Research groups in ship and ocean engineering need a yellow, torpedo-shaped autonomous underwater vehicle for work on steering and control. It runs missions in lakes and coastal water, and is also tested on a towing carriage.

It must change depth while staying level, and still dive and turn with any one control surface's drive dead. At the surface it needs radio and satellite position. One person must be able to stop all drives with one hand. Charging, and trimming between fresh and salt water, must not open any sealed space. The groups fit their own propellers.

The maker is a small workshop for marine research equipment. It builds three vehicles a year, has no fibre lay-up, and cannot carry large tooling.

| Target | Limit |
|---|---|
| Length × width × height | at most 3.8 × 0.6 × 0.55 m |
| Mass in air, drained | at most 100 kg |
| Depth | 30 m |
| Running time | 10 h at a mean draw of 250 W |
| Speed, own or on the carriage | 2 m/s |
| Propeller drive | 3 N m at 1,200 rpm, both ways |
| Propeller fit | 12 mm bore, key 4 × 4 × 25 mm, M10 nut |
| Lifting and towing | two M12 threads, 1,030 mm apart, 1,200 N upward on each |
| Reserve buoyancy, floating level | at least 1 kg, fresh and salt water |
| Build cost | at most €30,000 each |
| Tools made for this vehicle alone | at most €3,000 in all |

# The design

Stations x run aft from the nose, in millimetres.

**Loads from the brief**

- Thirty metres of water is 0.3 MPa.
- At 2 m/s the dynamic pressure is 2,000 Pa. A tail fin of 127 × 89 mm at a force coefficient of 1.2 takes 27 N. If that acts at mid-chord, 23 mm behind the stock, the torque is 0.6 N m.
- Ten hours at 250 W is 2,500 Wh.

**What floats and what floods**

1. *A flooded hull round one dry cylinder.* A sealed hull 340 mm across displaces 149 litres in its 1,640 mm parallel part alone. It would need 149 kg there to submerge, against a limit of 100 kg. So water fills the hull, and the skin carries no depth pressure.

2. *Cylinder 250 × 5 mm, 1,200 mm long, in 6061.* It displaces 59 litres. A 200 mm tube would need 1.87 m for that, which stretches the 3.4 m vehicle past 3.8 m. Buckling pressure, taken as a long tube, is 69,000/3.64 × (5/122.5)³ = 1.3 MPa, four times the load. Flanges are welded on, then finished. Two O-rings seal each cap.

3. *Trim on the keel.* Six steel weights are set once. Steel plates of 0.13 kg sit on two keel covers, up to 21 on each, so salt water needs only a hex key and a spanner. Foam in the tail helps to carry the drive's weight.

**A skin without lay-up or big tools**

4. *Formed ends, bought tube between.* Nose and tail are 5 mm ABS half-shells. Port and starboard halves share one surface, so two forms make four pieces. Forming the middle too would need a third form, 1.64 m long. The tool budget decides for a rolled cotton-phenolic tube.

5. *The middle slides on.* Four saddles and straps of 12 mm plate hold the cylinder on rubber liners, and four rails join them. The rails stand 1.5 mm proud of the frames and have ramped noses, so the tube rides on them alone. Shims under the towing plates then lift it clear.

6. *Lifting goes into the frames.* Each M12 thread is in a 12 mm stainless plate on a strap, 14 mm from the frame's middle. The plate pries about the frame's edge: 1,200 × 20/6 = 4,000 N on two M6 screws, or 100 MPa in each.

**Steering with one drive dead**

7. *Four tail fins in an X, each with its own servo.* In an upright cross only two fins serve each direction, and the lower one would reach 50 mm under the keel. In an X all four serve both, and amidships they stay above the keel line. The servo gives 3 N m against 0.6.

8. *Servo in line with the stock.* A sliding coupling passes torque only. Two acetal bushes take the fin's bending, and a pin stops the fin at ±35°. The servo cases end 4 mm from the stern tube.

9. *Bow planes keep it level.* They sit 2,578 mm ahead of the tail fins. One cross shaft turns both, so the servo stands beside it and drives through 2:1 gears. Both planes at 2 m/s need about 0.8 N m; the gears bear 2 N m continuously.

**The wet shaft**

10. *A separate drive pod.* A motor in the main cylinder would need over 1.2 m of shaft and would tie the tail to the main seal. The pod comes out alone.

11. *Motor 0.8 N m at 4,800 rpm, 4:1 planetary gearbox.* That gives 3.2 N m at 1,200 rpm before losses. Direct drive would need a motor of nearly four times the torque.

12. *Shaft of 316, 16 mm at the seals.* Two angular-contact bearings take thrust. Two lip seals for 5 bar run on hard chrome with grease between them. A water-lubricated PTFE bush steadies the stern. Torsion is worst at the motor coupling, where the shaft is 10 mm with a flat. Taken as 9 mm round, that is 16 × 3,000/(π × 9³) = 21 MPa.

13. *Propeller shoulder only 1 mm wide.* The shaft steps from 14 to the given 12 mm. The propeller needs a 316 washer, 12.1 × 24 × 3 mm, and its nut gets 6 N m, about 3 kN: 3,000/39 mm² = 77 MPa.

**Power, stop and signals**

14. *Two 25.2 V, 56 Ah packs* lie low in a rack on the aft cap.

15. *A magnet key in the deck.* It closes a reed switch through the aluminium tube. Pulling it drops the 12 V supply, and with it the servos and the motor's contactor.

16. *A printed nylon mast* stands 154 mm above the deck, with the radio and satellite antennas inside; both can work through it.

17. *Leads* cross the caps in underwater connectors, reached through the keel hatches. Battery and driver leads are 2 × 6 mm², phases 3 × 4 mm². The charging socket stands under the short aft hatch, whose cover comes off with four screws, and a diode keeps its power pins dead.

**Making, at three a year**

- Half-shells: ABS, thermoformed, trimmed, drilled and painted. They have no undercut.
- Middle shell: phenolic tube, sawn, routed and painted.
- Fins, planes, mast, hatch frames, covers, deck seats, tail collar, bow and tail frames: PA12, powder printed. Bush seats are reamed.
- Rings, saddles, straps, lug, drive frame: 6061 plate, laser-cut, then drilled or tapped. Rails are sawn bar.
- Towing plates, shims, weights and trim plates: 316, laser-cut.
- Caps, flanges, pod and servo carrier: 6061, turned. The cylinder's tube is sawn from 6061 extrusion. Outside pieces are anodised.
- Shaft, stern tube, seal plate, stocks, couplings and hubs: 316, turned or ground. The coupling sliders are milled bronze.
- Bow gears: hobbed, 316 on bronze. Stern nut: turned bronze.
- Bushes, key and grease ring: turned acetal. Stern bush: turned PTFE.
- Rack: laser-cut acetal discs and aluminium trays, sawn spacers, bent straps.
- Brackets: 5052, laser-cut and bent. Liners and buffers: cut EPDM. Tail foam: cut from closed-cell sheet.
- Controller board: our own, on FR4.
- Bought: servos, gear motor, bearings, seals, batteries, electronics, connectors, anodes, fasteners.

**Assembly and service**

1. Build and test the rack on the aft cap; close the cylinder.
2. Join the saddles with the trim weights and the two lower rails. Lay the cylinder in, its dowel in the locating lug. Fit straps, aft ring, upper rails, shims and towing plates.
3. Build the servo core into the tail frame, close the tail shells round it, and fit fins, drive pod and collar.
4. Bolt the tail to the chassis with six screws.
5. Build nose, mast and middle shell into one forebody. Slide it on and fit eight deck screws.
6. Plug in through the keel hatches, fit the covers and the key, and float it to trim.

For service, pull the key, unplug, undo the deck screws and draw the forebody forward; the tail's six screws are then open.

**Check against the brief**

- Size: met against 3,800 × 600 × 550 mm: 3,400 × 524 × 494 mm with the fins amidships. Turned to 30°, a lower fin reaches about 10 mm under the keel, which makes the height 504 mm.
- Mass: not shown yet. The summed estimate is 91 kg with leads, about 94 kg trimmed for the sea. That is only 6% under the 100 kg limit, so the drained vehicle must be weighed before release.
- Depth: to be tested. The tube has the margin worked out above, and a cap bends at about 1.24 × 0.3 × (120/12)² = 37 MPa, before its port holes are counted; tightness is unproven.
- Running time: to be tested. 2 × 25.2 × 56 = 2,822 Wh gives 11.3 h, but the vehicle climbs at 23 V, before the cells are empty.
- Speed: to be tested with the group's propeller, and on the carriage. Left open, the two aft deck hatches would add drag, so covers screwed to their ledges close them flush with the skin.
- Propeller drive: missed when the packs run low, and otherwise to be tested both ways. The motor's speed is rated at 24 V, and the packs fall to 23 V, which leaves 1,200 × 23/24 = 1,150 rpm. Gearbox and seals may lose only 6% of the torque. Before release the motor must give way to one that turns at 4,800 rpm under load with the packs at 23 V, with torque to spare for the losses measured in gearbox and seals. Its fit in the pod must be checked, and driver, fuse, connectors and leads for its higher current. The model still has the motor rated at 24 V.
- Propeller fit: met in nominal size, with a 12 mm seat, a 4 × 25 mm keyway, an M10 thread, and the washer and torque limit above. The seat still needs a tolerance on its drawing. The thread starts 56 mm behind the shoulder, so a hub shorter than about 54 mm needs a spacer under its nut.
- Lifting: threads and spacing met, M12 at 1,030 mm; strength to be proof-tested. Full of water it weighs about 240 kg with its centre near x 1,520, so the forward eye takes some 1,320 N. Lift slowly and let it drain; even so, before release each eye must be proved at twice that load, 2,640 N, with its strap clamped to its saddle.
- Reserve buoyancy: about 1.3 kg estimated in both waters; to be tested afloat. A propeller of 0.35 kg already leaves no trim plates aft in fresh water, so a heavier one needs more foam in the tail.
- Steering with one drive dead, and level depth changes: to be tested.
- Radio and satellite position: to be tested afloat.
- One-hand stop, sealed charging and trimming: met. One pull on the key cuts the 12 V supply to all five servos and the motor's contactor. The charging socket and trim plates sit in the flooded hull, outside every sealed space.
- Build and tool cost: not costed; both must be summed from quotes, against €30,000 and €3,000. Two shared forms, a stock tube and one servo type serve them.

Weak spots still open:

- There is no drop weight. A cylinder leak beyond the reserve sinks the vehicle, and an acoustic locator marks it. A drop weight must be designed in unless the buyers agree to go without; they have yet to be asked.
- The centre of gravity is an estimated 17 mm below that of buoyancy. Full shaft torque heels it about 11° (3/(91 × 9.81 × 0.017) = 0.2) unless the fins correct it. How much fin angle that leaves for steering with one drive dead has to be worked out.
- Gear backlash leaves the bow planes about 0.8° of free play. If that disturbs level depth changes, the gears must be cut with less.

design.py (build123d, millimetres) builds the pieces and their assembly, and ends with product, the parts list, where each made piece names the folder of its shop programs. Its other words: bodies: what moves as one, the first standing still; joins: how the copies of a body hold; joints: a tree, each at 0 in the pose drawn; holds_by: the pair that keeps a setting, or hand, or load; couples: gears, screws, belts and cables; cables: drawn only; order: each copy with the way it comes from, and how far; show: about six seconds of the product at work; comes_out: pulls right out; yearly: how many are made in a year; spec: the ratings, loads, sizes and flows of such a product; drives: what moves each axis; balances: it walks, flies, swims or balances; unit: two parts of one bought reducer or screw; tolerances: datums, sizes and fits that matter, by piece. Part 1 of 4:

FILE: design.py
"""Free-flooding X-tail underwater vehicle. The pieces are built on the hull's axis: x from the nose aft, y to starboard, z up."""

from functools import cache
from math import acos, cos, degrees, pi, radians, sin, sqrt, tan
from typing import NamedTuple

from build123d import *


HULL_R, HULL_LENGTH = 170, 3265
NOSE_END, TAIL_START = 600, 2240
NOSE_ROWS = [(0, 0), (18, 54), (52, 88), (108, 118), (200, 142), (340, 160), (NOSE_END, HULL_R)]
TAIL_R, TAIL_SLOPE, TAIL_EDGE = 46, 0.22, 3
TAIL_END = HULL_LENGTH - TAIL_EDGE
WALL, BOND, SEAM = 5, 0.15, 0.1  # shell, glue line, and half the cement between its halves
BORE_R = HULL_R - WALL
HATCHES, HATCH_W, CORNER = [(2450, 2565), (2620, 2830)], 142, 6  # the drive frame passes 2 under the aft bosses of the second
LEDGE_END, LEDGE_SIDE, LEDGE_T, LEDGE_LAP = 16, 8, 4, 14
KEEL_HATCH, TAIL_KEEL_HATCH = (650, 880), (2270, 2500)  # through them a hand reaches the plugs and anodes at both ends of the cylinder
COVER_GAP, COVER_SCREW_ANGLES, COVER_BOSS = 0.4, (76, 104), 14
AIR_VENTS, AIR_VENT_D = (1570, 2205), 3  # on the crown
SEATS, SEAT_L, SEAT_W, SEAT_Z = (1035, 2065), 190, 104, 162
NOSE_VENT, MIDDLE_VENTS, VENT_W, VENT_Y, VENT_CORNER = (545, 580), [(1405, 1455), (1700, 1750)], 20, 60, 4
NOSE_DRAINS, MIDDLE_DRAINS, TAIL_DRAINS, DRAIN_D, DRAIN_Y = (380, 550), (1190, 1570, 1950, 2190), (2592, 2980, 3100), 16, 20  # along the keel
MAST_X, MAST_CHORD, MAST_T, MAST_TOP = 602, 316, 44, 302
MAST_WALL, MAST_STUDS, ANTENNA_X, MAST_FLOODS = 4, (680, 810), 745, (640, 778, 845)
ANTENNA_D, ANTENNA_L, MAST_RIB, PLUG_HOLE = 14, 115, 20, 22
GNSS_X, GNSS_D, GNSS_L = 712, 16, 125  # in the mast, far from the batteries' currents
COLLAR_R, COLLAR_H, COLLAR_TAPER = 27, 12, 3
COLLAR_PLUG_R, COLLAR_PLUG = 40.5, 12
KEY_D, KEY_H = 32, 7
KEY_BORE, KEY_PLAY, KEY_NECK_D, KEY_TIP, KEY_WELL, LANYARD_D = 16, 0.2, 22, 127, (40, 84), 4
KEY_RING, KEY_GROOVE_D, KEY_GROOVE_W, KEY_LIP, MAGNET_D, MAGNET_L, MAGNET_SEAT_D = (12.5, 2), 12.6, 2.7, (4.3, 1), 10, 10, 9.95

# Control surfaces: chords at root and tip, trailing edge behind the stock
FIN_X, FIN_TE, FIN_TIP, FIN_CHORDS, FIN_ANGLES = 3040, 68, 220, (100, 79), (45, -45, -135, 135)
BOW_X, BOW_Z, BOW_TE, BOW_ROOT, BOW_TIP, BOW_CHORDS, BOW_ROOT_SLOPE = 462, 22, 63, 168.5, 262, (90, 78), 0.04
FOIL_T, FOIL_EDGE, ROOT_GAP = 0.2, 1.2, 1.5
RISER_D, RISER_X = 4, 14  # vents the stock's socket to the root
FIN_RANGE, FIN_STOP, BOW_RANGE, BOW_STOP = 30, 35, 25, 30

# Fin drives, as radii from the hull's axis
STOCK_D, STOCK_PLAY, STOCK_FLAT, STOCK_FOOT, STOCK_LENGTH, POTTED = 10, 0.06, 4, 61, 105, 55  # cold-drawn bar, yield 380 MPa
BUSH_D, BUSH_L, BUSH_FLANGE_D, BUSH_FLANGE, BUSH_TIGHT, BUSH_CLOSING = 14, 6.5, 18, 2.5, 0.09, 0.04
BOSS_D, BOSS_IN, BOSS_OUT, FIN_HUB_D, FIN_HUB_L = 28, 72, 85.5, 16, 9
SERVO_R, SERVO_L, SERVO_W, SERVO_FOOT, SERVO_TOP, SERVO_AXIS, SERVO_TAB = 42, 40, 20, 26, 10, 10, 2.5
SERVO_HOLES = [(x, y) for x in (-34, 14) for y in (-5, 5)]
SERVO_OUTLET = (-22, 14, 6.5)
SPLINE_D, SPLINE_ROOT_D, SPLINE_TEETH, SPLINE_PLAY, SPLINE_FOOT, SPLINE_L, HUB_WEB = 6, 5.4, 25, 0.04, 11, 4, 1.5
# Oldham coupling, with heights from the foot of the spline: its slider floats 0.8 in all along the axis, between the servo's tongue and the stock's dogs
HUB_D, HUB_FLANGE, TONGUE_W, DOG_W, DOG_R, DOG_FOOT, SLIDER_PLAY = 22, 1.5, 10, 8, 11.5, 2, 0.06
SLIDER_D, SLIDER_T, SLIDER_WINDOW, SLIDER_NOTCH, SLIDER_CORNER = 34, 5, 25, (8.5, 11), 1.5
COUPLING_D, COUPLING_FOOT, COUPLING_L, COUPLING_SCREW, SET_SCREW = 32, 7.3, 16.3, 11.8, (5, 8)
STOP_PIN_D, STOP_PIN_L, STOP_PIN_FOOT = 6, 28, 5.5
CARRIER_FRONT, CARRIER_AFT, CARRIER_GAP = -40, 22, (-30.5, 10.5)  # along x from the stocks
CARRIER_FRONT_R, CARRIER_AFT_R, CARRIER_HUB_R, CARRIER_BORE, CARRIER_SCREW_R, CARRIER_PILOT = 44, 58, 15.5, 25, 51, 3
CARRIER_ANODE_R = 28
TAIL_FRAME_X, TAIL_FLANGE, TAIL_FLANGE_R, BULKHEAD_T, RIB_T = 2900, 15, 80, 14, 4

# Bow drive
BOW_FRAME_X, BOW_FRAME_R, BOW_BOSS_Y, BOW_STOCK = 413, 138, 152, (1, 228)
GEAR_MODULE, PINION_TEETH, WHEEL_TEETH, GEAR_W, BACKLASH, WHEEL_HUB_D, PINION_SOCKET_R = 1.5, 20, 40, 8, 0.2, 26, 4
GEAR_CENTRES = GEAR_MODULE * (PINION_TEETH + WHEEL_TEETH) / 2
BOW_SERVO_Y, END_PLAY, BOW_LUG = -119, 0.2, (13, 10, 11)
BRACKET_T, BRACKET_BEND, BRACKET_W, BRACKET_TAIL, BRACKET_FOOT, BRACKET_HOLE = 5, 7.5, 56, 68, 36, (17, 19)
BRACKET_ANODE_X = -55
SHAFT_COLLAR_D, SHAFT_COLLAR_L, SLEEVE_D, SLEEVE_L, SLEEVE_SCREW = 20, 10, 24, 45, 11

# Chassis
PLATE, FRAMES, FRAME_R = 12, (1055, 1320, 1820, 2085), 162.5
RING_R, RING_BORE_R, RING_SCREW_R, RING_LEAD_IN = 164.8, 142, 153.5, 2
BOLT_RING_R, SHELL_SCATTER = 164, 0.75  # the middle shell's bore is as rolled, and strays so far in diameter
LUG_R, LUG_W, LUG_ANGLES = 122, 26, (210, 330)
RAIL_X, RAIL_END, RAIL_R, RAIL_W, RAIL_T, RAIL_ANGLES, RAIL_RAMP = 1025, 2250, 154, 20, 10, (45, 135, 225, 315), 30
CLAMP_Y, STRAP_SIDE, STRAP_CORNER, STRAP_TOP, FRAME_HOLE_R = 151, 143, 3, 141.5, 146
LINER_T, LINER_W, LINER_SQUEEZE, LINER_ARC = 6, 8, 1.4, 176  # 40 Shore A; 0.2 to 2.6 of squeeze, as the tube strays by 0.7 in radius and the sheet by 0.5
LOCATOR_W, LOCATOR_NOSE, LOCATOR_TOP, LOCATOR_SCREW_Y = 64, 13, -142.5, 20  # the lug under the cylinder's aft flange
TOW_SPAN, TOW_W, TOW_PAD, TOW_SCREW_Y, KEY_OFFSET, EYE_OFFSET = (-125, 85), 48, (30, 92), 35, -40, 14  # along x from the frame
SHIMS, SHIM_T, SHIM_W = 2, 0.5, 16  # none to four under each towing plate
SEAT_SCREWS, SEAT_FLOAT, SEAT_RECESS, SEAT_RAMP = [(x, y) for x in (-105, 65) for y in (-14, 14)], 1.5, (10.5, 3), (12, 3)
EYE_THREAD, EYE_WELL_D = 12, 46  # clears the ring of a DIN 580 eye
# The weights on the keel rods are set once, as it is built. It is trimmed with plates on the two keel covers, one each side of its centre of buoyancy
WEIGHTS, WEIGHT_X, WEIGHT_T, WEIGHT_RADII, WEIGHT_ARC, KEEL_ANGLES, KEEL_ROD = 6, 1061, 20, (128, 161), 72, (250, 290), 300
# Plates forward and aft, to float level with 1.3 kg in reserve, its 0.8 kg of leads counted: 8 and 3 in fresh water, 18 and 14 at sea; with a propeller of 0.35 kg, 10 and 0, or 19 and 11
TRIM_PLATES, TRIM_PLATE, TRIM_STUDS, TRIM_STUD_L, TRIM_RIB, TRIM_DEPTH = (8, 3), (110, 50, 3), (-35, 35), 80, 14, 19
FOAMS, FOAM_T, FOAM_RADII, FOAM_ARC = 7, 25, (108, 159), 220
ANODE, SMALL_ANODE, PINGER = (34, 14), (22, 10), (22, 70)

# Dry cylinder
CYLINDER_X, CYLINDER_L, TUBE_R, TUBE_WALL = 970, 1200, 125, 5
CYLINDER_END, SEAL_R = CYLINDER_X + CYLINDER_L, TUBE_R - TUBE_WALL
FLANGE_R, FLANGE_T, NECK_L, CAP_SCREW_R, SEAL_L, SEAL_LEAD_IN = 140, 14, 56, 132, 27, (1, 3)
DOWEL_D, DOWEL_L, DOWEL_PLAY, DOWEL_ANGLE, KEEL_DOWEL_DEPTH = 8, 24, 0.5, 30, 11
CAP_T, CAP_SKIRT, CAP_SKIRT_R, CAP_LAND, CAP_POCKET_R, PLUG_PLAY = 12, 24, 112, 8, 92, 0.05
CAP_CORD, CAP_GROOVES, CAP_GROOVE_W, CAP_GROOVE_DEPTH = 3.53, (5, 13), 4.8, 2.8
SERVO_LEAD_R, MOTOR_PORT, HALL_PORT, CHARGE_PORT, VACUUM_PORT = 72, (-16, 0), (16, 0), (-24, 76), (0, -48)  # y, z
BOW_PORT, ANTENNA_PORT, GNSS_PORT, DEPTH_PORT, POD_VACUUM_PORT = (-50, 30), (0, 65), (-35, 62), (50, 30), (5, -23)
PORT_THREAD, PORT_HEX, PORT_SOCKET, PLUG_L = 16, 8, 14, 38

# Rack
DISC_R, DISC_T, BAY, RACK_GAP, ROD_R, ROD_ANGLES, ROD_L = 119, 5, 340, 90, 102, (30, 150, 210, 330), 1155
DISCS = [CYLINDER_END - CAP_LAND - RACK_GAP - DISC_T - k * (BAY + DISC_T) for k in range(4)]  # front faces, from aft
BAYS = [x - BAY / 2 for x in DISCS[:3]]
DISC_FLATS, SPACER_D, SPACER_WALL, PROBE_R, PROBE_L = 113, 10, 1.5, 110, 30
TRAY_T, TRAY_W, LOW_DECK, HIGH_DECK, TAB_W, FRONT_TABS, AFT_TABS = 4, 178, -72, 18, 22, 54, 18
BATTERY, BATTERY_STRAPS, BATTERY_OUTLET = (310, 136, 74), (-85, 85), (140, 78, 52)
BUFFER = ((BAY - BATTERY[0]) / 2, 110, 28)
BAND_T, BAND_W, BAND_HALF, BAND_HOLE_Y = 2, 25, 89, 82
BOARD, BOARD_X, BOARD_HOLES, STANDOFF_L = (120, 90, 1.6), 88, [(x, y) for x in (-55, 55) for y in (-40, 40)], 12
BOARD_SOCKETS = {"supply": (-41, 34), **{f"servo {k + 1}": (-16 + 14 * k, 36) for k in range(5)}, "computer supply": (52, 25), "coil": (52, 14), "pod": (52, 1), "throttle": (52, -14),
                 "leak 1": (-42, -37), "leak 2": (-29, -37), "depth": (-12, -37), "computer": (5, -37), "pack": (19, -37), "inertial": (35, -37)}
SOCKET_H, EAR, EAR_T, SOCKET_PITCH = 7, 12, 4, 14


class Module(NamedTuple):
    size: tuple
    at: tuple  # on its tray
    sockets: int
    fins: bool = False


POWER_MODULES = {"Fuse block": Module((90, 36, 26), (-52, 63), 6), "Contactor": Module((56, 42, 54), (-85, -45), 3),
                 "Motor driver": Module((100, 64, 30), (70, -45), 4, True), "Converter": Module((74, 60, 30), (60, 48), 3, True), "Charge diode": Module((36, 26, 16), (-25, 2), 2)}
CONTROL_MODULES = {"Computer": Module((100, 72, 22), (-52, -38), 5, True), "Radio": Module((56, 40, 16), (-36, 45), 2), "Inertial sensor": Module((36, 36, 20), (-125, 45), 1)}

# Drive pod, along x from the front of the drive frame
DRIVE_FRAME_T, DRIVE_FRAME_R, DRIVE_SCREW_R, DRIVE_ANODE_R = 8, 104, 92, 81
POD_X = TAIL_FRAME_X - DRIVE_FRAME_T
POD_R, POD_WALL, POD_SEAL_R, POD_L, POD_PLUG, POD_SCREW = 50, 5, 45.5, 328, 30, 8
POD_CORD, POD_GROOVES, POD_GROOVE_W, POD_GROOVE_DEPTH = 3, (15, 22), 4, 2.4
POD_FLANGE_R, POD_FLANGE_T, POD_SCREW_R, POD_BOSS_R, POD_BOSS_L = 62, 12, 56, 30, 22
POD_CAP_T, POD_POCKET_R, POD_MOUTH_R, POD_MOUTH_L = 6, 30, 46.3, 11  # the wide mouth lets the O-rings pass the screw holes untouched
HOUSING_FRONT, POD_FRONT = -POD_FLANGE_T - POD_PLUG, -POD_FLANGE_T - POD_L
BEARING_D, BEARING_W, LIP_SEAL_D, LIP_SEAL_W, SPIGOT, THROAT_D = 32, 10, 28, 7, 2, 22
GREASE_RING_D, GREASE_RING_L = 27.8, 6
SHOULDER = HOUSING_FRONT + SPIGOT + 2 * BEARING_W
SEAL_FLOOR = POD_BOSS_L - SPIGOT - 2 * LIP_SEAL_W - GREASE_RING_L
BELL_R, BELL_L, BELL_SCREW_R, BELL_GRIP, BELL_WALL, BELL_THROAT_D = 41, 54, 30, 40, 6, 27
GEARBOX_FACE, GEARBOX_PILOT_D, GEARBOX_SCREW_R, GEARBOX_FLANGE, GEARBOX_L, GEARBOX_RATIO = HOUSING_FRONT - BELL_L, 40, 35, 8, 54, 4
MOTOR_D, MOTOR_L = 57, 130
MOTOR_FACE = GEARBOX_FACE - GEARBOX_L
MOTOR_BACK = MOTOR_FACE - MOTOR_L
MOTOR_SLEEVE_D, MOTOR_SLEEVE_BORE, MOTOR_SLEEVE_L, MOTOR_SLEEVE_Z, POD_PROBE_R = 89.5, 57.1, 28, MOTOR_FACE - 30, 37
LIMBER_W, LIMBER_R, LIMBER_ANGLES = 10, 41.5, (252, 288)
LEAD_SLOT_W, LEAD_SLOT_ANGLES = 10, (0, 180)  # in the sleeve's bore, for the motor's leads
CHARGE_BRACKET_T, CHARGE_BRACKET_BEND, CHARGE_BRACKET_W, CHARGE_BRACKET_Z, CHARGE_SHELF, CHARGE_SOCKET_X, CHARGE_SCREW = 3, 4.5, 44, (24, 80), 56, -38, (14, 34)  # from the pod's front face
JAW_D, JAW_HUB, JAW_GAP, JAW_BORE, JAW_Z = 30, 11, 13, 10, -50
SEAL_PLATE_T, SEAL_PLATE_HUB_R, SEAL_PLATE_L, SEAL_SCREW_R, STERN_SOCKET = 8, 17, 24, 23, 18

# Shaft line
SHAFT_D, JOURNAL_D, LOCK_THREAD, SHAFT_STEP_X, SHAFT_TAPER = 16, 12, 8, 3295, 3  # inside the stern tube
STERN_JOURNAL_D, HUB_SHOULDER_X = 14, 3325.5  # the journal ends just behind the bush, as the shoulder for the propeller's hub
PROPELLER_SEAT_D, PROPELLER_THREAD, PROPELLER_THREAD_L, SHAFT_END_X = 12, 10, 18, 3400
KEYWAY, KEYWAY_W, KEYWAY_DEPTH = (3329, 3354), 4, 2.5  # for a key DIN 6885 A 4 x 4 x 25, behind the propeller's thrust washer
STERN_D, STERN_WALL, STERN_END_X = 24, 2.5, 3313
STERN_START = POD_BOSS_L + SEAL_PLATE_L - STERN_SOCKET
STERN_L = STERN_END_X - POD_X - STERN_START
STERN_NUT_AF, STERN_NUT_H, STERN_THREAD, STERN_THREAD_L, STERN_RELIEF = 22, 8, 20, 12, (2, 0.65)
STERN_BUSH_D, STERN_BUSH_FLANGE_D, STERN_BUSH_FLANGE, STERN_BUSH_PLAY = 17, 19, 3, 0.2
STERN_BARB, STERN_SLIT = (0.3, 2.5), (3, 13)

# Metric threads: coarse pitch and clearance hole
PITCH = {3: 0.5, 4: 0.7, 5: 0.8, 6: 1, 8: 1.25, 10: 1.5, 12: 1.75, 16: 2}
CLEAR = {3: 3.4, 4: 4.5, 5: 5.5, 6: 6.6, 8: 9, 12: 13}
INSERT_D, INSERT_L = 6, 10
UP, DOWN, AFT, FORWARD, STARBOARD, PORT = (0, 0, 1), (0, 0, -1), (1, 0, 0), (-1, 0, 0), (0, 1, 0), (0, -1, 0)
ON_FLOOR = (Align.CENTER, Align.CENTER, Align.MIN)


# ---------------------------------------------------------------- features that many pieces share


class Bore(NamedTuple):
    """A drilled hole: its mouth, its way in, its diameter and its full depth."""

    at: tuple
    along: tuple
    d: float
    depth: float
    kind: str = "plain"  # or "tap", "ream"
    blind: bool = False
    sink: float = 0

    @property
    def mouth(self):
        return Plane(self.at, z_dir=-Vector(self.along)).location

    @property
    def core_depth(self):
        return self.depth + 3 * PITCH[self.d] * (self.kind == "tap" and self.blind) if self.kind == "tap" else self.depth


def clearance(m, at, along, depth, countersunk=False):
    return Bore(at, along, CLEAR[m], depth, sink=2.24 * m * countersunk)


def tapped(m, at, along, depth, blind=False):
    return Bore(at, along, m, depth, "tap", blind)


def polar(r, angle, z=0):
    return (r * cos(radians(angle)), r * sin(radians(angle)), z)


def round_of(count, first=0):
    return [first + k * 360 / count for k in range(count)]


def section(*corners):
    """Half a turned piece on XZ. A corner is (radius, z), or (radius, z, chamfer)."""
    points = []
    for before, (r, z, *broken), after in zip(corners[-1:] + corners[:-1], corners, corners[1:] + corners[:1]):
        here = Vector(r, 0, z)
        points += [here + (Vector(n[0], 0, n[1]) - here).normalized() * broken[0] for n in (before, after)] if broken else [here]
    return Face(Wire.make_polygon(points))


def drill(holes):
    """Takes the holes out of the piece that is being built."""
    tools = []
    for hole in holes:
        r = hole.d / 2
        mouth = [(0, 0.5), (hole.sink / 2 + 0.5, 0.5), (r, r - hole.sink / 2)] if hole.sink else [(0, 0.5), (r, 0.5)]
        core = r - PITCH[hole.d] / 2 if hole.kind == "tap" else r
        steps = [(r, -hole.depth)] + [(core, -hole.depth), (core, -hole.core_depth)] * (core < r)
        end = steps + [(0, -hole.core_depth - 0.6 * core)] if hole.blind else [(r, -hole.depth - 0.5), (0, -hole.depth - 0.5)]
        tools.append(Solid.revolve(section(*mouth, *end), 360, Axis.Z).moved(hole.mouth))
    add(tools, mode=Mode.SUBTRACT)


def grooved(r, starts, width, depth):
    """Corners of O-ring grooves in a plug of radius r, rising in z."""
    return [corner for z in starts for corner in ((r, z), (r - depth, z), (r - depth, z + width), (r, z + width))]


def sector(inner, outer, middle, arc):
    a, b = middle - arc / 2, middle + arc / 2
    rims = [Edge.make_three_point_arc(*[polar(r, t) for t in (a, middle, b)]) for r in (inner, outer)]
    return Face(Wire([*rims, *[Edge.make_line(polar(inner, t), polar(outer, t)) for t in (a, b)]]))


def plan(span, width, corner, y=0, z=0):
    """An opening in the deck, seen from above."""
    with BuildSketch(Plane.XY.offset(z)) as opening:
        with Locations((sum(span) / 2, y)):
            RectangleRounded(span[1] - span[0], width, corner)
    return opening.sketch


def tube(d, wall, length):
    with BuildPart() as piece:
        with BuildSketch():
            Circle(d / 2)
            Circle(d / 2 - wall, mode=Mode.SUBTRACT)
        extrude(amount=length)
    return piece.part


# ---------------------------------------------------------------- shell

KEEL = Plane((0, 0, 0), AFT, STARBOARD)


def tail_radius(x):
    """Myring's cubic."""
    run, drop, s = HULL_LENGTH - TAIL_START, HULL_R - TAIL_R, max(x - TAIL_START, 0)
    return HULL_R - (3 * drop / run - TAIL_SLOPE) * s**2 / run + (2 * drop / run - TAIL_SLOPE) * s**3 / run**2


def tail_slope(x):
    return (tail_radius(x + 1) - tail_radius(x - 1)) / 2


@cache
def meridian(depth=0):
    """Half the hull's long section, less a skin of that depth."""
    nose = Edge.make_spline([Vector(row) for row in NOSE_ROWS], [Vector(0, 1), Vector(1, 0)], scale=False)
    stations = [TAIL_START + k * (HULL_LENGTH - TAIL_START) / 5 for k in range(6)]
    tail = Edge.make_spline([Vector(x, tail_radius(x)) for x in stations], [Vector(1, 0), Vector(1, -TAIL_SLOPE).normalized()], scale=False)
    if depth:
        nose, tail = [Edge.make_spline([e @ (k / n) + (e % (k / n)).cross(Vector(0, 0, depth)) for k in range(n + 1)], [e % 0, e % 1], scale=False) for e, n in ((nose, 24), (tail, 8))]
    foot = Vector((tail @ 1).X, 0)
    return Face(Wire([nose, Edge.make_line(nose @ 1, tail @ 0), tail, Edge.make_line(tail @ 1, foot), Edge.make_line(foot, nose @ 0)]))


def zone(x0, x1, r0=-1, r1=HULL_R + 1):
    return Face(Wire.make_polygon([(x0, r0), (x1, r0), (x1, r1), (x0, r1)]))


def layer(x0, x1, outer, inner=None):
    """The long section between two stations and two depths under the skin; without the second, down to the axis."""
    cut = meridian(outer) & zone(x0, x1)
    return KEEL * (cut - meridian(inner) if inner else cut).face()


def nose_holes(side):
    drains = [Bore((x, side * DRAIN_Y, -HULL_R), UP, DRAIN_D, 22) for x in NOSE_DRAINS]
    return [Bore((BOW_X, side * HULL_R, BOW_Z), (0, -side, 0), STOCK_D + 1, 14), *drains]


def tail_holes(side):
    stocks = [Bore((FIN_X, side * 68, up * 68), (0, -side, -up), BUSH_FLANGE_D + 0.5, 14) for up in (1, -1)]
    return stocks + [Bore((x, side * DRAIN_Y, -tail_radius(x) - 1), UP, DRAIN_D, 16) for x in TAIL_DRAINS]


def nose_half(side):
    with BuildPart() as half:
        revolve(layer(-1, NOSE_END - BOND, 0, WALL), Axis((0, 0, 0), (side, 0, 0)), 180)
        extrude(plan(NOSE_VENT, VENT_W, VENT_CORNER, side * VENT_Y), HULL_R, mode=Mode.SUBTRACT)
        drill(nose_holes(side))
    return half.part


def tail_half(side):
    with BuildPart() as half:
        revolve(layer(TAIL_START + BOND, TAIL_END - BOND, 0, WALL), Axis((0, 0, 0), (side, 0, 0)), 180)
        for hatch in HATCHES:
            extrude(plan(hatch, HATCH_W, CORNER), HULL_R, mode=Mode.SUBTRACT)
        extrude(plan(TAIL_KEEL_HATCH, HATCH_W, CORNER), HULL_R + 1, DOWN, mode=Mode.SUBTRACT)
        drill(tail_holes(side))
    return half.part


def make_port_nose_shell():
    return nose_half(-1)


def make_starboard_nose_shell():
    return nose_half(1)


def make_port_tail_shell():
    return tail_half(-1)


def make_starboard_tail_shell():
    return tail_half(1)


SEAT_SPANS = [(x - SEAT_L / 2, x + SEAT_L / 2) for x in SEATS]
DECK_HOLES = [Bore((x, 0, HULL_R), DOWN, d, WALL + 1) for xs, d in ((MAST_STUDS, CLEAR[5]), ((GNSS_X, ANTENNA_X), PLUG_HOLE), (MAST_FLOODS, 10), (AIR_VENTS, AIR_VENT_D)) for x in xs]
KEEL_HOLES = [Bore((x, 0, -HULL_R), UP, DRAIN_D, WALL + 1) for x in MIDDLE_DRAINS]


def make_middle_shell():
    """A rolled cotton-phenolic tube of 1.4 g/cm3, sealed by its paint."""
    with BuildPart() as shell:
        revolve(KEEL * zone(NOSE_END, TAIL_START, BORE_R, HULL_R), Axis.X)
        for span in SEAT_SPANS:
            extrude(plan(span, SEAT_W, CORNER), HULL_R + 1, mode=Mode.SUBTRACT)
        for span in MIDDLE_VENTS:
            for side in (-1, 1):
                extrude(plan(span, VENT_W, VENT_CORNER, side * VENT_Y), HULL_R, mode=Mode.SUBTRACT)
        extrude(plan(KEEL_HATCH, HATCH_W, CORNER), HULL_R + 1, DOWN, mode=Mode.SUBTRACT)
        drill(DECK_HOLES + KEEL_HOLES)
    return shell.part


def hatch_frame(span):
    """Bonded under the opening, it is the ledge for a cover."""
    a, b = span
    with BuildPart() as frame:
        revolve(layer(a - 2 * LEDGE_LAP, b + 2 * LEDGE_LAP, WALL + BOND, WALL + BOND + LEDGE_T).rotate(Axis.X, 120), Axis.X, 120)
        extrude(plan((a - LEDGE_LAP, b + LEDGE_LAP), HATCH_W + LEDGE_LAP, CORNER), HULL_R, mode=Mode.INTERSECT)
        extrude(plan((a + LEDGE_END, b - LEDGE_END), HATCH_W - 2 * LEDGE_SIDE, CORNER), HULL_R, mode=Mode.SUBTRACT)
    return frame.part


def make_short_hatch_frame():
    return bossed_frame(HATCHES[0])


def make_long_hatch_frame():
    return bossed_frame(HATCHES[1])


def cover_screw_holes(span):
    """Square to the skin."""
    ends = (span[0] + LEDGE_END - COVER_BOSS / 2, span[1] - LEDGE_END + COVER_BOSS / 2)
    return [clearance(5, (x, *polar(tail_radius(x), a)[:2]), tuple(Vector(tail_slope(x), *polar(-1, a)[:2]).normalized()), WALL + BOND, True) for x in ends for a in COVER_SCREW_ANGLES]


def cover_insert_holes(span):
    return [Bore(tuple(Vector(hole.at) + Vector(hole.along) * hole.depth), hole.along, INSERT_D, INSERT_L + 1, blind=True) for hole in cover_screw_holes(span)]


def trim_seat(span):
    """The middle of the face on which a keel cover carries its trim plates."""
    return Vector(sum(span) / 2, 0, round(tail_radius(sum(span) / 2)) - TRIM_DEPTH)


def trim_insert_holes(span):
    return [Bore(tuple(trim_seat(span) + (x, 0, 0)), UP, INSERT_D, INSERT_L + 1, blind=True) for x in TRIM_STUDS]


def bossed_frame(span):
    """With a boss for each of its cover's inserts. All are built crown up, and the keel's are turned over on the hull"""
    with BuildPart() as frame:
        add(hatch_frame(span))
        with Locations(*[hole.mouth * Pos(0, 0, -1) for hole in cover_insert_holes(span)]):
            Cylinder(COVER_BOSS / 2 - 0.2, COVER_BOSS, align=(Align.CENTER, Align.CENTER, Align.MAX))
        drill(cover_insert_holes(span))
    return frame.part


def keel_cover(span):
    """Two ribs carry the trim plates; its drains are finger holes too"""
    a, b = span
    with BuildPart() as cover:
        with Locations(*[hole.at for hole in trim_insert_holes(span)]):
            Box(TRIM_RIB, TRIM_PLATE[1], TRIM_DEPTH + WALL, align=ON_FLOOR)
        revolve(layer(a, b, WALL / 2), Axis.X, mode=Mode.INTERSECT)
        revolve(layer(a, b, 0, WALL + BOND).rotate(Axis.X, 120), Axis.X, 120)
        extrude(plan((a + COVER_GAP, b - COVER_GAP), HATCH_W - 2 * COVER_GAP, CORNER), HULL_R + 1, mode=Mode.INTERSECT)
        drill(cover_screw_holes(span) + trim_insert_holes(span) + [Bore((x, 0, tail_radius(x) + 1), DOWN, DRAIN_D, WALL + 3) for x in (a + 3 * DRAIN_D, b - 3 * DRAIN_D)])
    return cover.part


def make_keel_frame():
    return bossed_frame(KEEL_HATCH)


def make_tail_keel_frame():
    return bossed_frame(TAIL_KEEL_HATCH)


def make_keel_cover():
    return keel_cover(KEEL_HATCH)


def make_tail_keel_cover():
    return keel_cover(TAIL_KEEL_HATCH)


def hatch_cover(span):
    """For the deck, flush with the skin. Its finger holes let the tail's air out"""
    a, b = span
    with BuildPart() as cover:
        revolve(layer(a, b, 0, WALL + BOND).rotate(Axis.X, 120), Axis.X, 120)
        extrude(plan((a + COVER_GAP, b - COVER_GAP), HATCH_W - 2 * COVER_GAP, CORNER), HULL_R + 1, mode=Mode.INTERSECT)
        drill(cover_screw_holes(span) + [Bore((x, 0, tail_radius(x) + 1), DOWN, DRAIN_D, WALL + 3) for x in (a + 2 * DRAIN_D, b - 2 * DRAIN_D)])
    return cover.part


def make_short_hatch_cover():
    return hatch_cover(HATCHES[0])


def make_long_hatch_cover():
    return hatch_cover(HATCHES[1])


SEAT_FOOT, SEAT_SKIRT, SEAT_MIDDLE = STRAP_TOP + SHIMS * SHIM_T + PLATE, STRAP_TOP + 4, SEATS[0] - FRAMES[0]


def make_deck_seat():
    """The flat for a towing strut or lifting eye. Its origin lies on the hull's axis, at the frame under it."""
    a, b = SEAT_MIDDLE - SEAT_L / 2, SEAT_MIDDLE + SEAT_L / 2
    with BuildPart() as seat:
        with BuildSketch(Plane.YZ.offset(a - LEDGE_LAP)):
            Circle(BORE_R - BOND)
            split(bisect_by=Plane.XZ.offset(-SEAT_SKIRT), keep=Keep.BOTTOM)
            Rectangle(TOW_PAD[1] + 4, 2 * SEAT_FOOT, mode=Mode.SUBTRACT)  # a channel for the towing plate
        extrude(amount=SEAT_L + 2 * LEDGE_LAP)
        extrude(plan((a - LEDGE_LAP, b + LEDGE_LAP), SEAT_W + 2 * LEDGE_LAP, CORNER), HULL_R, mode=Mode.INTERSECT)
        extrude(plan((a, b), SEAT_W, CORNER, z=SEAT_Z), WALL, mode=Mode.SUBTRACT)
        extrude(plan((a + BOND, b - BOND), SEAT_W - 2 * BOND, CORNER, z=SEAT_FOOT), SEAT_Z - SEAT_FOOT)
        for end, way in ((a - LEDGE_LAP, 1), (b + LEDGE_LAP, -1)):  # ramps that ride up on the towing plates
            with BuildSketch(Plane.XZ):
                Polygon((end + way * SEAT_RAMP[0], SEAT_FOOT), (end, SEAT_FOOT), (end, SEAT_FOOT + SEAT_RAMP[1]), align=None)
            extrude(amount=TOW_W / 2 + 4, both=True, mode=Mode.SUBTRACT)
        for width, depth in ((CLEAR[5], SEAT_Z - SEAT_FOOT), SEAT_RECESS):  # slots take up the shell's length
            with BuildSketch(Plane.XY.offset(SEAT_Z)):
                with Locations(*SEAT_SCREWS):
                    SlotCenterToCenter(2 * SEAT_FLOAT, width)
            extrude(amount=-depth, mode=Mode.SUBTRACT)
        with BuildSketch(Plane.XY.offset(SEAT_Z)):  # wells for the eye, and for two fingers beside the key
            with Locations((EYE_OFFSET, 0)):
                Circle(EYE_WELL_D / 2)
            with Locations((KEY_OFFSET, 0)):
                SlotOverall(KEY_WELL[1], KEY_WELL[0], rotation=90)
        extrude(amount=SEAT_FOOT - SEAT_Z, mode=Mode.SUBTRACT)
    return seat.part


def mast_side(x, chord, thickness, z):
    """Half the mast's foil."""
    with BuildSketch(Plane.XY.offset(z)) as half:
        with BuildLine():
            rows = ((0, 0), (0.06, 0.28), (0.4, 0.5), (0.75, 0.33), (1, 0.025))
            side = Spline(*[(x + s * chord, t * thickness) for s, t in rows], tangents=((0, 1), (1, -0.2)))
            Polyline(side @ 1, (x + chord, 0), (x, 0))
        make_face()
    return half.sketch


MAST_INSERT_HOLES = [Bore((x, 0, HULL_R), UP, INSERT_D, INSERT_L + 2, blind=True) for x in MAST_STUDS]


def make_mast():
    foot = HULL_R - WALL
    with BuildPart() as mast:
        revolve(mast_side(MAST_X, MAST_CHORD, MAST_T, MAST_TOP), Axis((0, 0, MAST_TOP), AFT), 180)
        extrude(mast.faces().filter_by(Plane.XY), MAST_TOP - foot, DOWN)
        with BuildPart(mode=Mode.SUBTRACT):
            extrude(mast_side(MAST_X + 2 * MAST_WALL, MAST_CHORD - 9 * MAST_WALL, MAST_T - 2.5 * MAST_WALL, foot), MAST_TOP - foot, UP)
            mirror(about=Plane.XZ)
            with Locations(*[(x, 0, foot) for x in (*MAST_STUDS, GNSS_X, ANTENNA_X)]):
                Box(MAST_RIB, MAST_T, MAST_RIB + WALL, align=ON_FLOOR, mode=Mode.SUBTRACT)
        revolve(KEEL * zone(MAST_X - 1, MAST_X + MAST_CHORD + 1, 0, HULL_R), Axis.X, mode=Mode.SUBTRACT)
        drill(MAST_INSERT_HOLES + [Bore((x, 0, HULL_R), UP, d + 2 * BOND, MAST_RIB) for x, d in ((GNSS_X, GNSS_D), (ANTENNA_X, ANTENNA_D))])
        drill([Bore((ANTENNA_X, MAST_T / 2, MAST_TOP - 3), PORT, 3, 2 * MAST_WALL)])  # air vent to starboard
    return mast.part


def make_tail_collar():
    """Bonded last, over the stern tube: its plug has 1 mm of room all round, so the shaft line sets its place."""
    with BuildPart() as collar:
        with BuildSketch(KEEL) as profile:
            plug, bore = TAIL_END - COLLAR_PLUG, STERN_D / 2 + BOND
            Polygon((plug, bore), (HULL_LENGTH + COLLAR_H, bore), (HULL_LENGTH + COLLAR_H, COLLAR_R - COLLAR_TAPER), (HULL_LENGTH, COLLAR_R), (HULL_LENGTH, TAIL_R),
                    (TAIL_END, tail_radius(TAIL_END)), (TAIL_END, COLLAR_PLUG_R), (plug + 1, COLLAR_PLUG_R), (plug, COLLAR_PLUG_R - 1), align=None)
            fillet(profile.vertices().filter_by(lambda v: v.X >= HULL_LENGTH - 0.1 and v.Y > bore + 1), TAIL_EDGE - 0.2)
        revolve(axis=Axis.X)
    return collar.part


KEY_END, KEY_SHOULDER = KEY_TIP - SEAT_Z, SEAT_FOOT - SEAT_Z
KEY_GROOVE, MAGNET_FLOOR = KEY_SHOULDER - (PLATE + KEY_GROOVE_W) / 2, KEY_END + KEY_LIP[1] + MAGNET_L
LANYARD_HOLE = Bore((0, KEY_NECK_D / 2, KEY_SHOULDER / 2), PORT, LANYARD_D, KEY_NECK_D)


def key_with(*mouth):
    """mouth: the corners from the magnet's seat out to the stem's end."""
    stem, neck = (KEY_BORE - KEY_PLAY) / 2, KEY_NECK_D / 2
    with BuildPart() as key:
        revolve(section((0, MAGNET_FLOOR), (MAGNET_SEAT_D / 2, MAGNET_FLOOR), *mouth, (stem, KEY_END, 1), *grooved(stem, [KEY_GROOVE], KEY_GROOVE_W, stem - KEY_GROOVE_D / 2), (stem, KEY_SHOULDER),
                        (neck, KEY_SHOULDER), (neck, 0), (KEY_D / 2, 0), (KEY_D / 2, 2), (KEY_D / 2 - 3, 5), (KEY_D / 4, KEY_H), (0, KEY_H)), Axis.Z)
        drill([LANYARD_HOLE])
    return key.part


def key_blank():
    """With the collar that is staked over the magnet."""
    seat, (lip_r, lip_t) = MAGNET_SEAT_D / 2, KEY_LIP
    height = lip_t * (seat**2 - lip_r**2) / ((seat + lip_t) ** 2 - seat**2)
    return key_with((seat, KEY_END - height), (seat + lip_t, KEY_END - height), (seat + lip_t, KEY_END))


def make_magnetic_key():
    """Pushed into the aft towing plate, where its O-ring grips, it holds the reed switch shut with about 5 mT. One pull on its rim or on a lanyard stops all drives."""
    lip_r, lip_t = KEY_LIP
    return key_with((MAGNET_SEAT_D / 2, KEY_END + lip_t), (lip_r, KEY_END + lip_t), (lip_r, KEY_END))


# ---------------------------------------------------------------- fins and bow planes


def foil(chord, trailing, z, ratio=FOIL_T):
    """A NACA 00 section round the stock, with a blunt trailing edge."""
    half = lambda s: 5 * ratio * chord * (0.2969 * sqrt(s) - 0.126 * s - 0.3516 * s**2 + 0.2843 * s**3 - 0.1036 * s**4) + s * FOIL_EDGE / 2
    side = [(trailing - chord * (1 - s), half(s)) for s in ((1 - cos(pi * k / 12)) / 2 for k in range(1, 13))]
    with BuildSketch(Plane.XY.offset(z)) as outline:
        with BuildLine():
            curve = Spline(*[(x, -y) for x, y in side[::-1]], (trailing - chord, 0), *side)
            Line(curve @ 1, curve @ 0)
        make_face()
    return outline.sketch


def blade(chords, trailing, root, tip, root_slope, stock_end, flat_side):
    """An all-moving foil about z. Its root follows the hull. The stock's flat is potted in it on the bench: air and surplus epoxy leave by the riser, which is dressed flush."""
    below = 20
    with BuildPart() as foil_blade:
        lowest = chords[0] + (chords[0] - chords[1]) * below / (tip - root)
        loft([foil(lowest, trailing, root - below), foil(chords[1], trailing, tip - 1), foil(chords[1] - 1.5, trailing - 0.5, tip, FOIL_T - 0.02)], ruled=True)
        split(bisect_by=Plane((0, 0, root), z_dir=(-root_slope, 0, 1)))
        with BuildPart(mode=Mode.SUBTRACT):
            Cylinder(STOCK_D / 2 + 0.1, stock_end + 0.5, align=ON_FLOOR)
            with Locations((flat_side * (STOCK_FLAT + BOND + STOCK_D / 2), 0, stock_end - POTTED + 1)):
                Box(STOCK_D, STOCK_D, POTTED, align=ON_FLOOR, mode=Mode.SUBTRACT)
            with Locations((RISER_X, 0, 0)):
                Cylinder(RISER_D / 2, stock_end, align=ON_FLOOR)
            with BuildSketch(Plane.XY.offset(stock_end)):
                with Locations((RISER_X / 2, 0)):
                    SlotCenterToCenter(RISER_X, RISER_D)
            extrude(amount=RISER_D / 2, both=True)
    return foil_blade.part


def make_tail_fin():
    with BuildPart() as fin_blade:
        add(blade(FIN_CHORDS, FIN_TE, tail_radius(FIN_X) + ROOT_GAP, FIN_TIP, tail_slope(FIN_X), STOCK_FOOT + STOCK_LENGTH, -1))
        with BuildSketch(Plane.XY.offset(BOSS_OUT + BUSH_FLANGE + END_PLAY)):  # a hub that takes a push on the tip to the outer bush
            Circle(FIN_HUB_D / 2)
            Circle(STOCK_D / 2 + 0.1, mode=Mode.SUBTRACT)
        extrude(amount=FIN_HUB_L)
    return fin_blade.part


def make_bow_plane():
    return blade(BOW_CHORDS, BOW_TE, BOW_ROOT, BOW_TIP, BOW_ROOT_SLOPE, BOW_STOCK[1], 1)


# ---------------------------------------------------------------- drives of fins and bow planes


def flatted_rod(z0, z1, flats):
    """A ground rod along z with flats toward -x."""
    r = (STOCK_D - STOCK_PLAY) / 2
    with BuildPart() as rod:
        revolve(section((0, z0), (r, z0, 0.5), (r, z1, 0.5), (0, z1)), Axis.Z)
        for a, b in flats:
            with Locations((-STOCK_FLAT, 0, a)):
                Box(STOCK_D, STOCK_D, b - a, align=(Align.MAX, Align.CENTER, Align.MIN), mode=Mode.SUBTRACT)
    return rod.part


STOCK_FLATS = [(1, 7.5), (STOCK_LENGTH - POTTED, STOCK_LENGTH)]  # the lip under the set screw keeps the fin on
BOW_HUB_END = BOW_BOSS_Y - BUSH_FLANGE - END_PLAY
BOW_SET_Y = BOW_HUB_END - SHAFT_COLLAR_L / 2
BOW_FLATS = [*[(y - 4, y + 4) for y in (SLEEVE_SCREW, BOW_SET_Y)], (BOW_STOCK[1] - POTTED, BOW_STOCK[1])]


def make_fin_stock():
    return flatted_rod(0, STOCK_LENGTH, STOCK_FLATS)


def make_bow_stock():
    """Half of the cross shaft: each plane draws out with its own."""
    return flatted_rod(*BOW_STOCK, BOW_FLATS)


def make_bush():
    """Its bore closes to size as it is pressed in; a hub or a fin over the flange keeps it there."""
    bore, seat = (STOCK_D + BUSH_CLOSING) / 2, (BUSH_D + BUSH_TIGHT) / 2
    with BuildPart() as bush:
        revolve(section((bore, -BUSH_FLANGE, 0.3), (BUSH_FLANGE_D / 2, -BUSH_FLANGE), (BUSH_FLANGE_D / 2, 0), (seat, 0), (seat, BUSH_L, 0.5), (bore, BUSH_L, 0.3)), Axis.Z)
    return bush.part


def set_hole(hub_d, z):
    return tapped(SET_SCREW[0], (-hub_d / 2, 0, z), AFT, (hub_d - STOCK_D) / 2 + 1)


def pin_hole(hub_d, z):
    return Bore((hub_d / 2, 0, z), FORWARD, STOP_PIN_D, (hub_d - STOCK_D) / 2 + 1, "ream")


def stop_window(angle):
    """The width between two faces that a stop pin's tip meets at that angle."""
    return 2 * (STOP_PIN_FOOT + STOP_PIN_L) * sin(radians(angle)) + STOP_PIN_D * cos(radians(angle))


HUB_FLOOR = SPLINE_L + HUB_WEB
COUPLING_SET_HOLE, COUPLING_PIN_HOLE = set_hole(COUPLING_D, COUPLING_SCREW), pin_hole(COUPLING_D, COUPLING_SCREW)


def spline_corners(play=0):
    """The hobby servos' standard 25-tooth spline."""
    return [polar((d - play) / 2, angle + turn) for angle in round_of(SPLINE_TEETH) for d, turn in ((SPLINE_D, 0), (SPLINE_ROOT_D, 180 / SPLINE_TEETH))]


def spline(play=0):
    return Face(Wire.make_polygon(spline_corners(play)))


SPLINE_SOCKET = (CLEAR[3] / 2, HUB_FLOOR), (CLEAR[3] / 2, SPLINE_L), (SPLINE_ROOT_D / 2, SPLINE_L), (SPLINE_ROOT_D / 2, 0, 0.4)  # corners of a hub's bore, before the spline is broached


def hub_blank():
    with BuildPart() as blank:
        revolve(section((HUB_D / 2, 0, 0.3), (HUB_D / 2, HUB_FLOOR, 0.3), *SPLINE_SOCKET), Axis.Z)
    return blank.part

def make_servo_hub():
    """Its tongue lies along x."""
    with BuildPart() as hub:
        add(hub_blank())
        extrude(spline(), SPLINE_L, UP, mode=Mode.SUBTRACT)
        with Locations(*[(0, side * (TONGUE_W - SLIDER_PLAY + HUB_D) / 2, HUB_FLANGE) for side in (-1, 1)]):
            Box(HUB_D, HUB_D, HUB_FLOOR, align=ON_FLOOR, mode=Mode.SUBTRACT)
    return hub.part


SLIDER_NOTCH_Y = [side * (SLIDER_NOTCH[0] + SLIDER_NOTCH[1] / 2) for side in (-1, 1)]


def make_coupling_slider():
    """It passes torque alone, so neither a stock that is out of line nor a knock on the fin loads the servo's shaft. Of drawn CuSn8, yield 280 MPa, it bears the servo's stall."""
    with BuildPart() as slider:
        with BuildSketch():
            Circle(SLIDER_D / 2)
            RectangleRounded(SLIDER_WINDOW, TONGUE_W, SLIDER_CORNER, mode=Mode.SUBTRACT)
            with Locations(*[(0, y) for y in SLIDER_NOTCH_Y]):
                RectangleRounded(DOG_W, SLIDER_NOTCH[1], SLIDER_CORNER, mode=Mode.SUBTRACT)
        extrude(amount=SLIDER_T)
    return slider.part


def coupling_blank():
    with BuildPart() as blank:
        revolve(section((COUPLING_D / 2, DOG_FOOT, 0.5), (COUPLING_D / 2, COUPLING_L, 0.3), (STOCK_D / 2, COUPLING_L, 0.5), (STOCK_D / 2, COUPLING_FOOT), (DOG_R, COUPLING_FOOT), (DOG_R, DOG_FOOT, 0.5)), Axis.Z)
    return blank.part


def make_fin_coupling():
    """The collar that keeps the stock in; its two dogs lie along y."""
    with BuildPart() as coupling:
        add(coupling_blank())
        with Locations(*[(side * (DOG_W - SLIDER_PLAY + COUPLING_D) / 2, 0, 0) for side in (-1, 1)]):
            Box(COUPLING_D, COUPLING_D, COUPLING_FOOT, align=ON_FLOOR, mode=Mode.SUBTRACT)
        drill([COUPLING_SET_HOLE, COUPLING_PIN_HOLE])
    return coupling.part


CARRIER_ANODE_HOLES = [tapped(5, polar(CARRIER_ANODE_R, a, CARRIER_FRONT), UP, CARRIER_GAP[0] - CARRIER_FRONT) for a in round_of(2, 45)]
CARRIER_MOUNT_HOLES = [clearance(5, polar(CARRIER_SCREW_R, a, CARRIER_GAP[1]), UP, CARRIER_AFT - CARRIER_GAP[1]) for a in round_of(4, 45)]
CARRIER_SERVO_HOLES = [tapped(3, (SERVO_R, y, x), FORWARD, 9, blind=True) for x, y in SERVO_HOLES]  # in each of the four flats


def carrier_blank():
    """A spool round the stern tube, with a pilot that enters the tail frame."""
    (a, b), bore = CARRIER_GAP, CARRIER_BORE / 2
    pilot = CARRIER_AFT + CARRIER_PILOT
    with BuildPart() as spool:
        revolve(section((bore, CARRIER_FRONT, 0.5), (CARRIER_FRONT_R, CARRIER_FRONT, 0.5), (CARRIER_FRONT_R, a), (CARRIER_HUB_R, a), (CARRIER_HUB_R, b), (CARRIER_AFT_R, b, 0.5),
                        (CARRIER_AFT_R, CARRIER_AFT, 0.5), (CARRIER_HUB_R, CARRIER_AFT), (CARRIER_HUB_R, pilot, 0.5), (bore, pilot, 0.5)), Axis.Z)
    return spool.part


def make_servo_carrier():
    with BuildPart() as carrier:
        add(carrier_blank())
        Box(2 * SERVO_R, 2 * SERVO_R, -4 * CARRIER_FRONT, mode=Mode.INTERSECT)
        drill(CARRIER_MOUNT_HOLES + CARRIER_ANODE_HOLES)
        with PolarLocations(0, 4):
            drill(CARRIER_SERVO_HOLES)
    return carrier.part


def across(x, turn=0):
    """A piece that lies across the hull: its z points aft, its x to starboard, its y up."""
    return Plane((x, 0, 0), STARBOARD, AFT).location * Rot(0, 0, turn)


def reversed_across(x):
    """The same, with its z forward and its x to port."""
    return Plane((x, 0, 0), PORT, FORWARD).location


def insert_hole(x, y, z, along=AFT):
    return Bore((x, y, z), along, INSERT_D, INSERT_L + 1, blind=True)


FIN_AXES = [Pos(FIN_X, 0, 0) * Rot(angle, 0, 0) for angle in FIN_ANGLES]
BULKHEAD_X, PIN_R = FIN_X + CARRIER_AFT, SERVO_R + SPLINE_FOOT + COUPLING_SCREW
DRIVE_INSERT_HOLES = [insert_hole(TAIL_FRAME_X, *polar(DRIVE_SCREW_R, a)[:2]) for a in round_of(6, 30)]
CARRIER_INSERT_HOLES = [insert_hole(BULKHEAD_X, *polar(CARRIER_SCREW_R, a)[:2]) for a in round_of(4)]
FIN_BUSH_HOLES = [Bore(tuple((axis * Pos(0, 0, BOSS_OUT)).position), tuple(-Plane(axis).z_dir), BUSH_D, BOSS_OUT - BOSS_IN, "ream") for axis in FIN_AXES]


def make_tail_frame():
    """Four ribs between the drive's flange and the servos' bulkhead, with a boss for each stock."""
    end, rib_start = BULKHEAD_X + BULKHEAD_T, TAIL_FRAME_X + TAIL_FLANGE
    with BuildPart() as frame:
        revolve(layer(TAIL_FRAME_X, end, WALL + BOND), Axis.X)
        with BuildPart(mode=Mode.SUBTRACT):
            revolve(layer(rib_start, BULKHEAD_X, WALL + BOND + RIB_T), Axis.X)
            with Locations(*[axis * Pos(0, 0, BOSS_IN) for axis in FIN_AXES]):
                Cylinder(BOSS_D / 2, BOSS_D, align=ON_FLOOR, mode=Mode.SUBTRACT)
        with Locations(across(TAIL_FRAME_X)):
            Cylinder(TAIL_FLANGE_R, TAIL_FLANGE, align=ON_FLOOR, mode=Mode.SUBTRACT)
        with Locations(across(BULKHEAD_X)):
            Cylinder(CARRIER_HUB_R + 0.1, BULKHEAD_T, align=ON_FLOOR, mode=Mode.SUBTRACT)
        with BuildSketch(Plane.YZ.offset(rib_start)):
            add([sector(CARRIER_AFT_R, HULL_R, a, 56) for a in round_of(4)])
        extrude(amount=BULKHEAD_X - rib_start, mode=Mode.SUBTRACT)
        with Locations(*[axis * Pos(CARRIER_AFT, 0, PIN_R) for axis in FIN_AXES]):
            Box(2 * BULKHEAD_T, stop_window(FIN_STOP), STOP_PIN_D + 3, mode=Mode.SUBTRACT)
        with Locations(*[axis * Pos(0, 0, BOSS_OUT) for axis in FIN_AXES]):
            Cylinder(BUSH_FLANGE_D / 2 + 0.5, WALL, align=ON_FLOOR, mode=Mode.SUBTRACT)
        limbers = [Bore((x, 0, up * (tail_radius(x) - WALL - 2)), AFT, 12, TAIL_FLANGE) for x in (TAIL_FRAME_X, BULKHEAD_X) for up in (-1, 1)]
        drill(limbers + DRIVE_INSERT_HOLES + CARRIER_INSERT_HOLES + FIN_BUSH_HOLES)
    return frame.part


BOW_FRAME_END, BOW_SERVO_Z = BOW_FRAME_X + BULKHEAD_T, BOW_Z - GEAR_CENTRES
BRACKET_REACH = BOW_X - BOW_FRAME_END
BOW_INSERT_HOLES = [insert_hole(BOW_FRAME_END, BOW_SERVO_Y + BRACKET_HOLE[0], BOW_SERVO_Z + up * BRACKET_HOLE[1], FORWARD) for up in (-1, 1)]
BOW_BUSH_HOLES = [Bore((BOW_X, side * BOW_BOSS_Y, BOW_Z), (0, side, 0), BUSH_D, 11, "ream") for side in (-1, 1)]


def make_bow_frame():
    """A ring with an arm for each bush of the cross shaft, a web for the servo's bracket, and two lugs for the gear's stop pin."""
    with BuildPart() as frame:
        with BuildSketch(Plane.YZ.offset(BOW_FRAME_X)):
            Circle(HULL_R)
            with BuildSketch(mode=Mode.SUBTRACT):
                Circle(BOW_FRAME_R)
                split(bisect_by=Plane.YZ.offset(BOW_SERVO_Y + BRACKET_FOOT + 4))
        extrude(amount=BULKHEAD_T)
        for side in (-1, 1):
            with BuildSketch(Plane.XZ.offset(side * BOW_BOSS_Y)):
                with Locations((BOW_FRAME_X, BOW_Z)):
                    SlotCenterToCenter(2 * (BOW_X - BOW_FRAME_X), BOSS_D)
            extrude(amount=side * BOSS_D)
        with Locations(*[(BOW_FRAME_END, -BOW_SET_Y, BOW_Z + up * (stop_window(BOW_STOP) + BOW_LUG[2]) / 2) for up in (-1, 1)]):
            Box(*BOW_LUG, align=(Align.MIN, Align.CENTER, Align.CENTER))
        revolve(layer(BOW_FRAME_X, NOSE_END, WALL + BOND), Axis.X, mode=Mode.INTERSECT)
        limbers = [Bore((BOW_FRAME_X, 0, up * (BORE_R - 7)), AFT, 16, BULKHEAD_T) for up in (-1, 1)]
        drill(limbers + BOW_INSERT_HOLES + BOW_BUSH_HOLES)
    return frame.part


BRACKET_SERVO_HOLES = [tapped(3, (x, y, 0), DOWN, BRACKET_T) for x, y in SERVO_HOLES]
BRACKET_FOOT_HOLES = [clearance(5, (BRACKET_REACH - BRACKET_T, side * BRACKET_HOLE[1], -BRACKET_HOLE[0]), AFT, BRACKET_T) for side in (-1, 1)]
BRACKET_ANODE_HOLE = tapped(5, (BRACKET_ANODE_X, 0, -BRACKET_T), UP, BRACKET_T)
SERVO_WINDOW = (SERVO_AXIS - SERVO_L / 2, SERVO_L + 0.6, SERVO_W + 0.6)


def make_bow_bracket():
    """About the servo's axis, with the servo's tabs on z = 0."""
    with BuildPart() as bracket:
        with BuildSketch(Plane.XZ) as bend:
            inner = BRACKET_REACH - BRACKET_T
            Polygon((-BRACKET_TAIL, 0), (-BRACKET_TAIL, -BRACKET_T), (inner, -BRACKET_T), (inner, -BRACKET_FOOT), (BRACKET_REACH, -BRACKET_FOOT), (BRACKET_REACH, 0), align=None)
            fillet(bend.vertices().sort_by_distance((BRACKET_REACH, 0))[0], BRACKET_BEND + BRACKET_T)
            fillet(bend.vertices().sort_by_distance((inner, -BRACKET_T))[0], BRACKET_BEND)
        extrude(amount=BRACKET_W / 2, both=True)
        with Locations((SERVO_WINDOW[0], 0, 0)):
            Box(*SERVO_WINDOW[1:], 2 * BRACKET_T, mode=Mode.SUBTRACT)
        drill([*BRACKET_SERVO_HOLES, *BRACKET_FOOT_HOLES, BRACKET_ANODE_HOLE])
    return bracket.part


def gear_outline(teeth):
    """Involute teeth of 20 degrees, the first on +x."""
    pitch_r = GEAR_MODULE * teeth / 2
    base, root, tip = pitch_r * cos(radians(20)), pitch_r - 1.25 * GEAR_MODULE, pitch_r + GEAR_MODULE
    involute = lambda r: tan(acos(base / r)) - acos(base / r)
    half = lambda r: degrees((pi * GEAR_MODULE / 2 - BACKLASH) / (2 * pitch_r) + involute(pitch_r) - involute(max(r, base)))
    radii = [root + (tip - root) * k / 5 for k in range(6)]
    edges = []
    for angle in round_of(teeth):
        edges += [Edge.make_spline([Vector(polar(r, angle + side * half(r))) for r in radii]) for side in (-1, 1)]
        edges.append(Edge.make_three_point_arc(*[polar(tip, angle + k * half(tip)) for k in (-1, 0, 1)]))
        edges.append(Edge.make_three_point_arc(*[polar(root, angle + t) for t in (half(root), 180 / teeth, 360 / teeth - half(root))]))
    return Face(Wire(edges))


WHEEL_L = BOW_HUB_END + BOW_SERVO_Y - SPLINE_FOOT
WHEEL_SCREW = WHEEL_L - SHAFT_COLLAR_L / 2
WHEEL_SET_HOLE, WHEEL_PIN_HOLE = set_hole(WHEEL_HUB_D, WHEEL_SCREW), pin_hole(WHEEL_HUB_D, WHEEL_SCREW)


def pinion_blank():
    tip = GEAR_MODULE * (PINION_TEETH / 2 + 1)
    with BuildPart() as blank:
        revolve(section((tip, 0), (tip, GEAR_W), (PINION_SOCKET_R, GEAR_W, 0.4), (PINION_SOCKET_R, HUB_FLOOR), *SPLINE_SOCKET), Axis.Z)
    return blank.part


def wheel_blank():
    tip, bore = GEAR_MODULE * (WHEEL_TEETH / 2 + 1), STOCK_D / 2
    with BuildPart() as blank:
        revolve(section((bore, 0, 0.4), (tip, 0), (tip, GEAR_W), (WHEEL_HUB_D / 2, GEAR_W), (WHEEL_HUB_D / 2, WHEEL_L, 0.5), (bore, WHEEL_L, 0.4)), Axis.Z)
    return blank.part


def make_bow_pinion():
    with BuildPart() as pinion:
        add(pinion_blank())
        extrude(gear_outline(PINION_TEETH), GEAR_W, UP, mode=Mode.INTERSECT)
        extrude(spline(), SPLINE_L, UP, mode=Mode.SUBTRACT)
    return pinion.part


def make_bow_gear():
    with BuildPart() as wheel:
        add(wheel_blank())
        extrude(gear_outline(WHEEL_TEETH), WHEEL_L, UP, mode=Mode.INTERSECT)
        drill([WHEEL_SET_HOLE, WHEEL_PIN_HOLE])
    return wheel.part


# ---------------------------------------------------------------- chassis


def ring_outline(outer, inner):
    """A frame with a notch for each rail."""
    with BuildSketch() as ring:
        Circle(outer)
        Circle(inner, mode=Mode.SUBTRACT)
        with PolarLocations(RAIL_R, 4, RAIL_ANGLES[0]):
            Rectangle(2 * RAIL_T, RAIL_W + 0.4, align=(Align.MIN, Align.CENTER), mode=Mode.SUBTRACT)
    return ring.sketch


def rail_taps(angles, depth, blind):
    return [tapped(6, polar(RAIL_R, a, PLATE / 2), polar(-1, a), depth, blind) for a in angles]


FRAME_BORE_R = TUBE_R + LINER_T - LINER_SQUEEZE
LUG_HOLES = [tapped(5, polar(LUG_R, a, PLATE), DOWN, PLATE) for a in LUG_ANGLES]
JOINT_RING_HOLES = [tapped(6, polar(RING_SCREW_R, a, PLATE), DOWN, PLATE) for a in round_of(6)] + LUG_HOLES
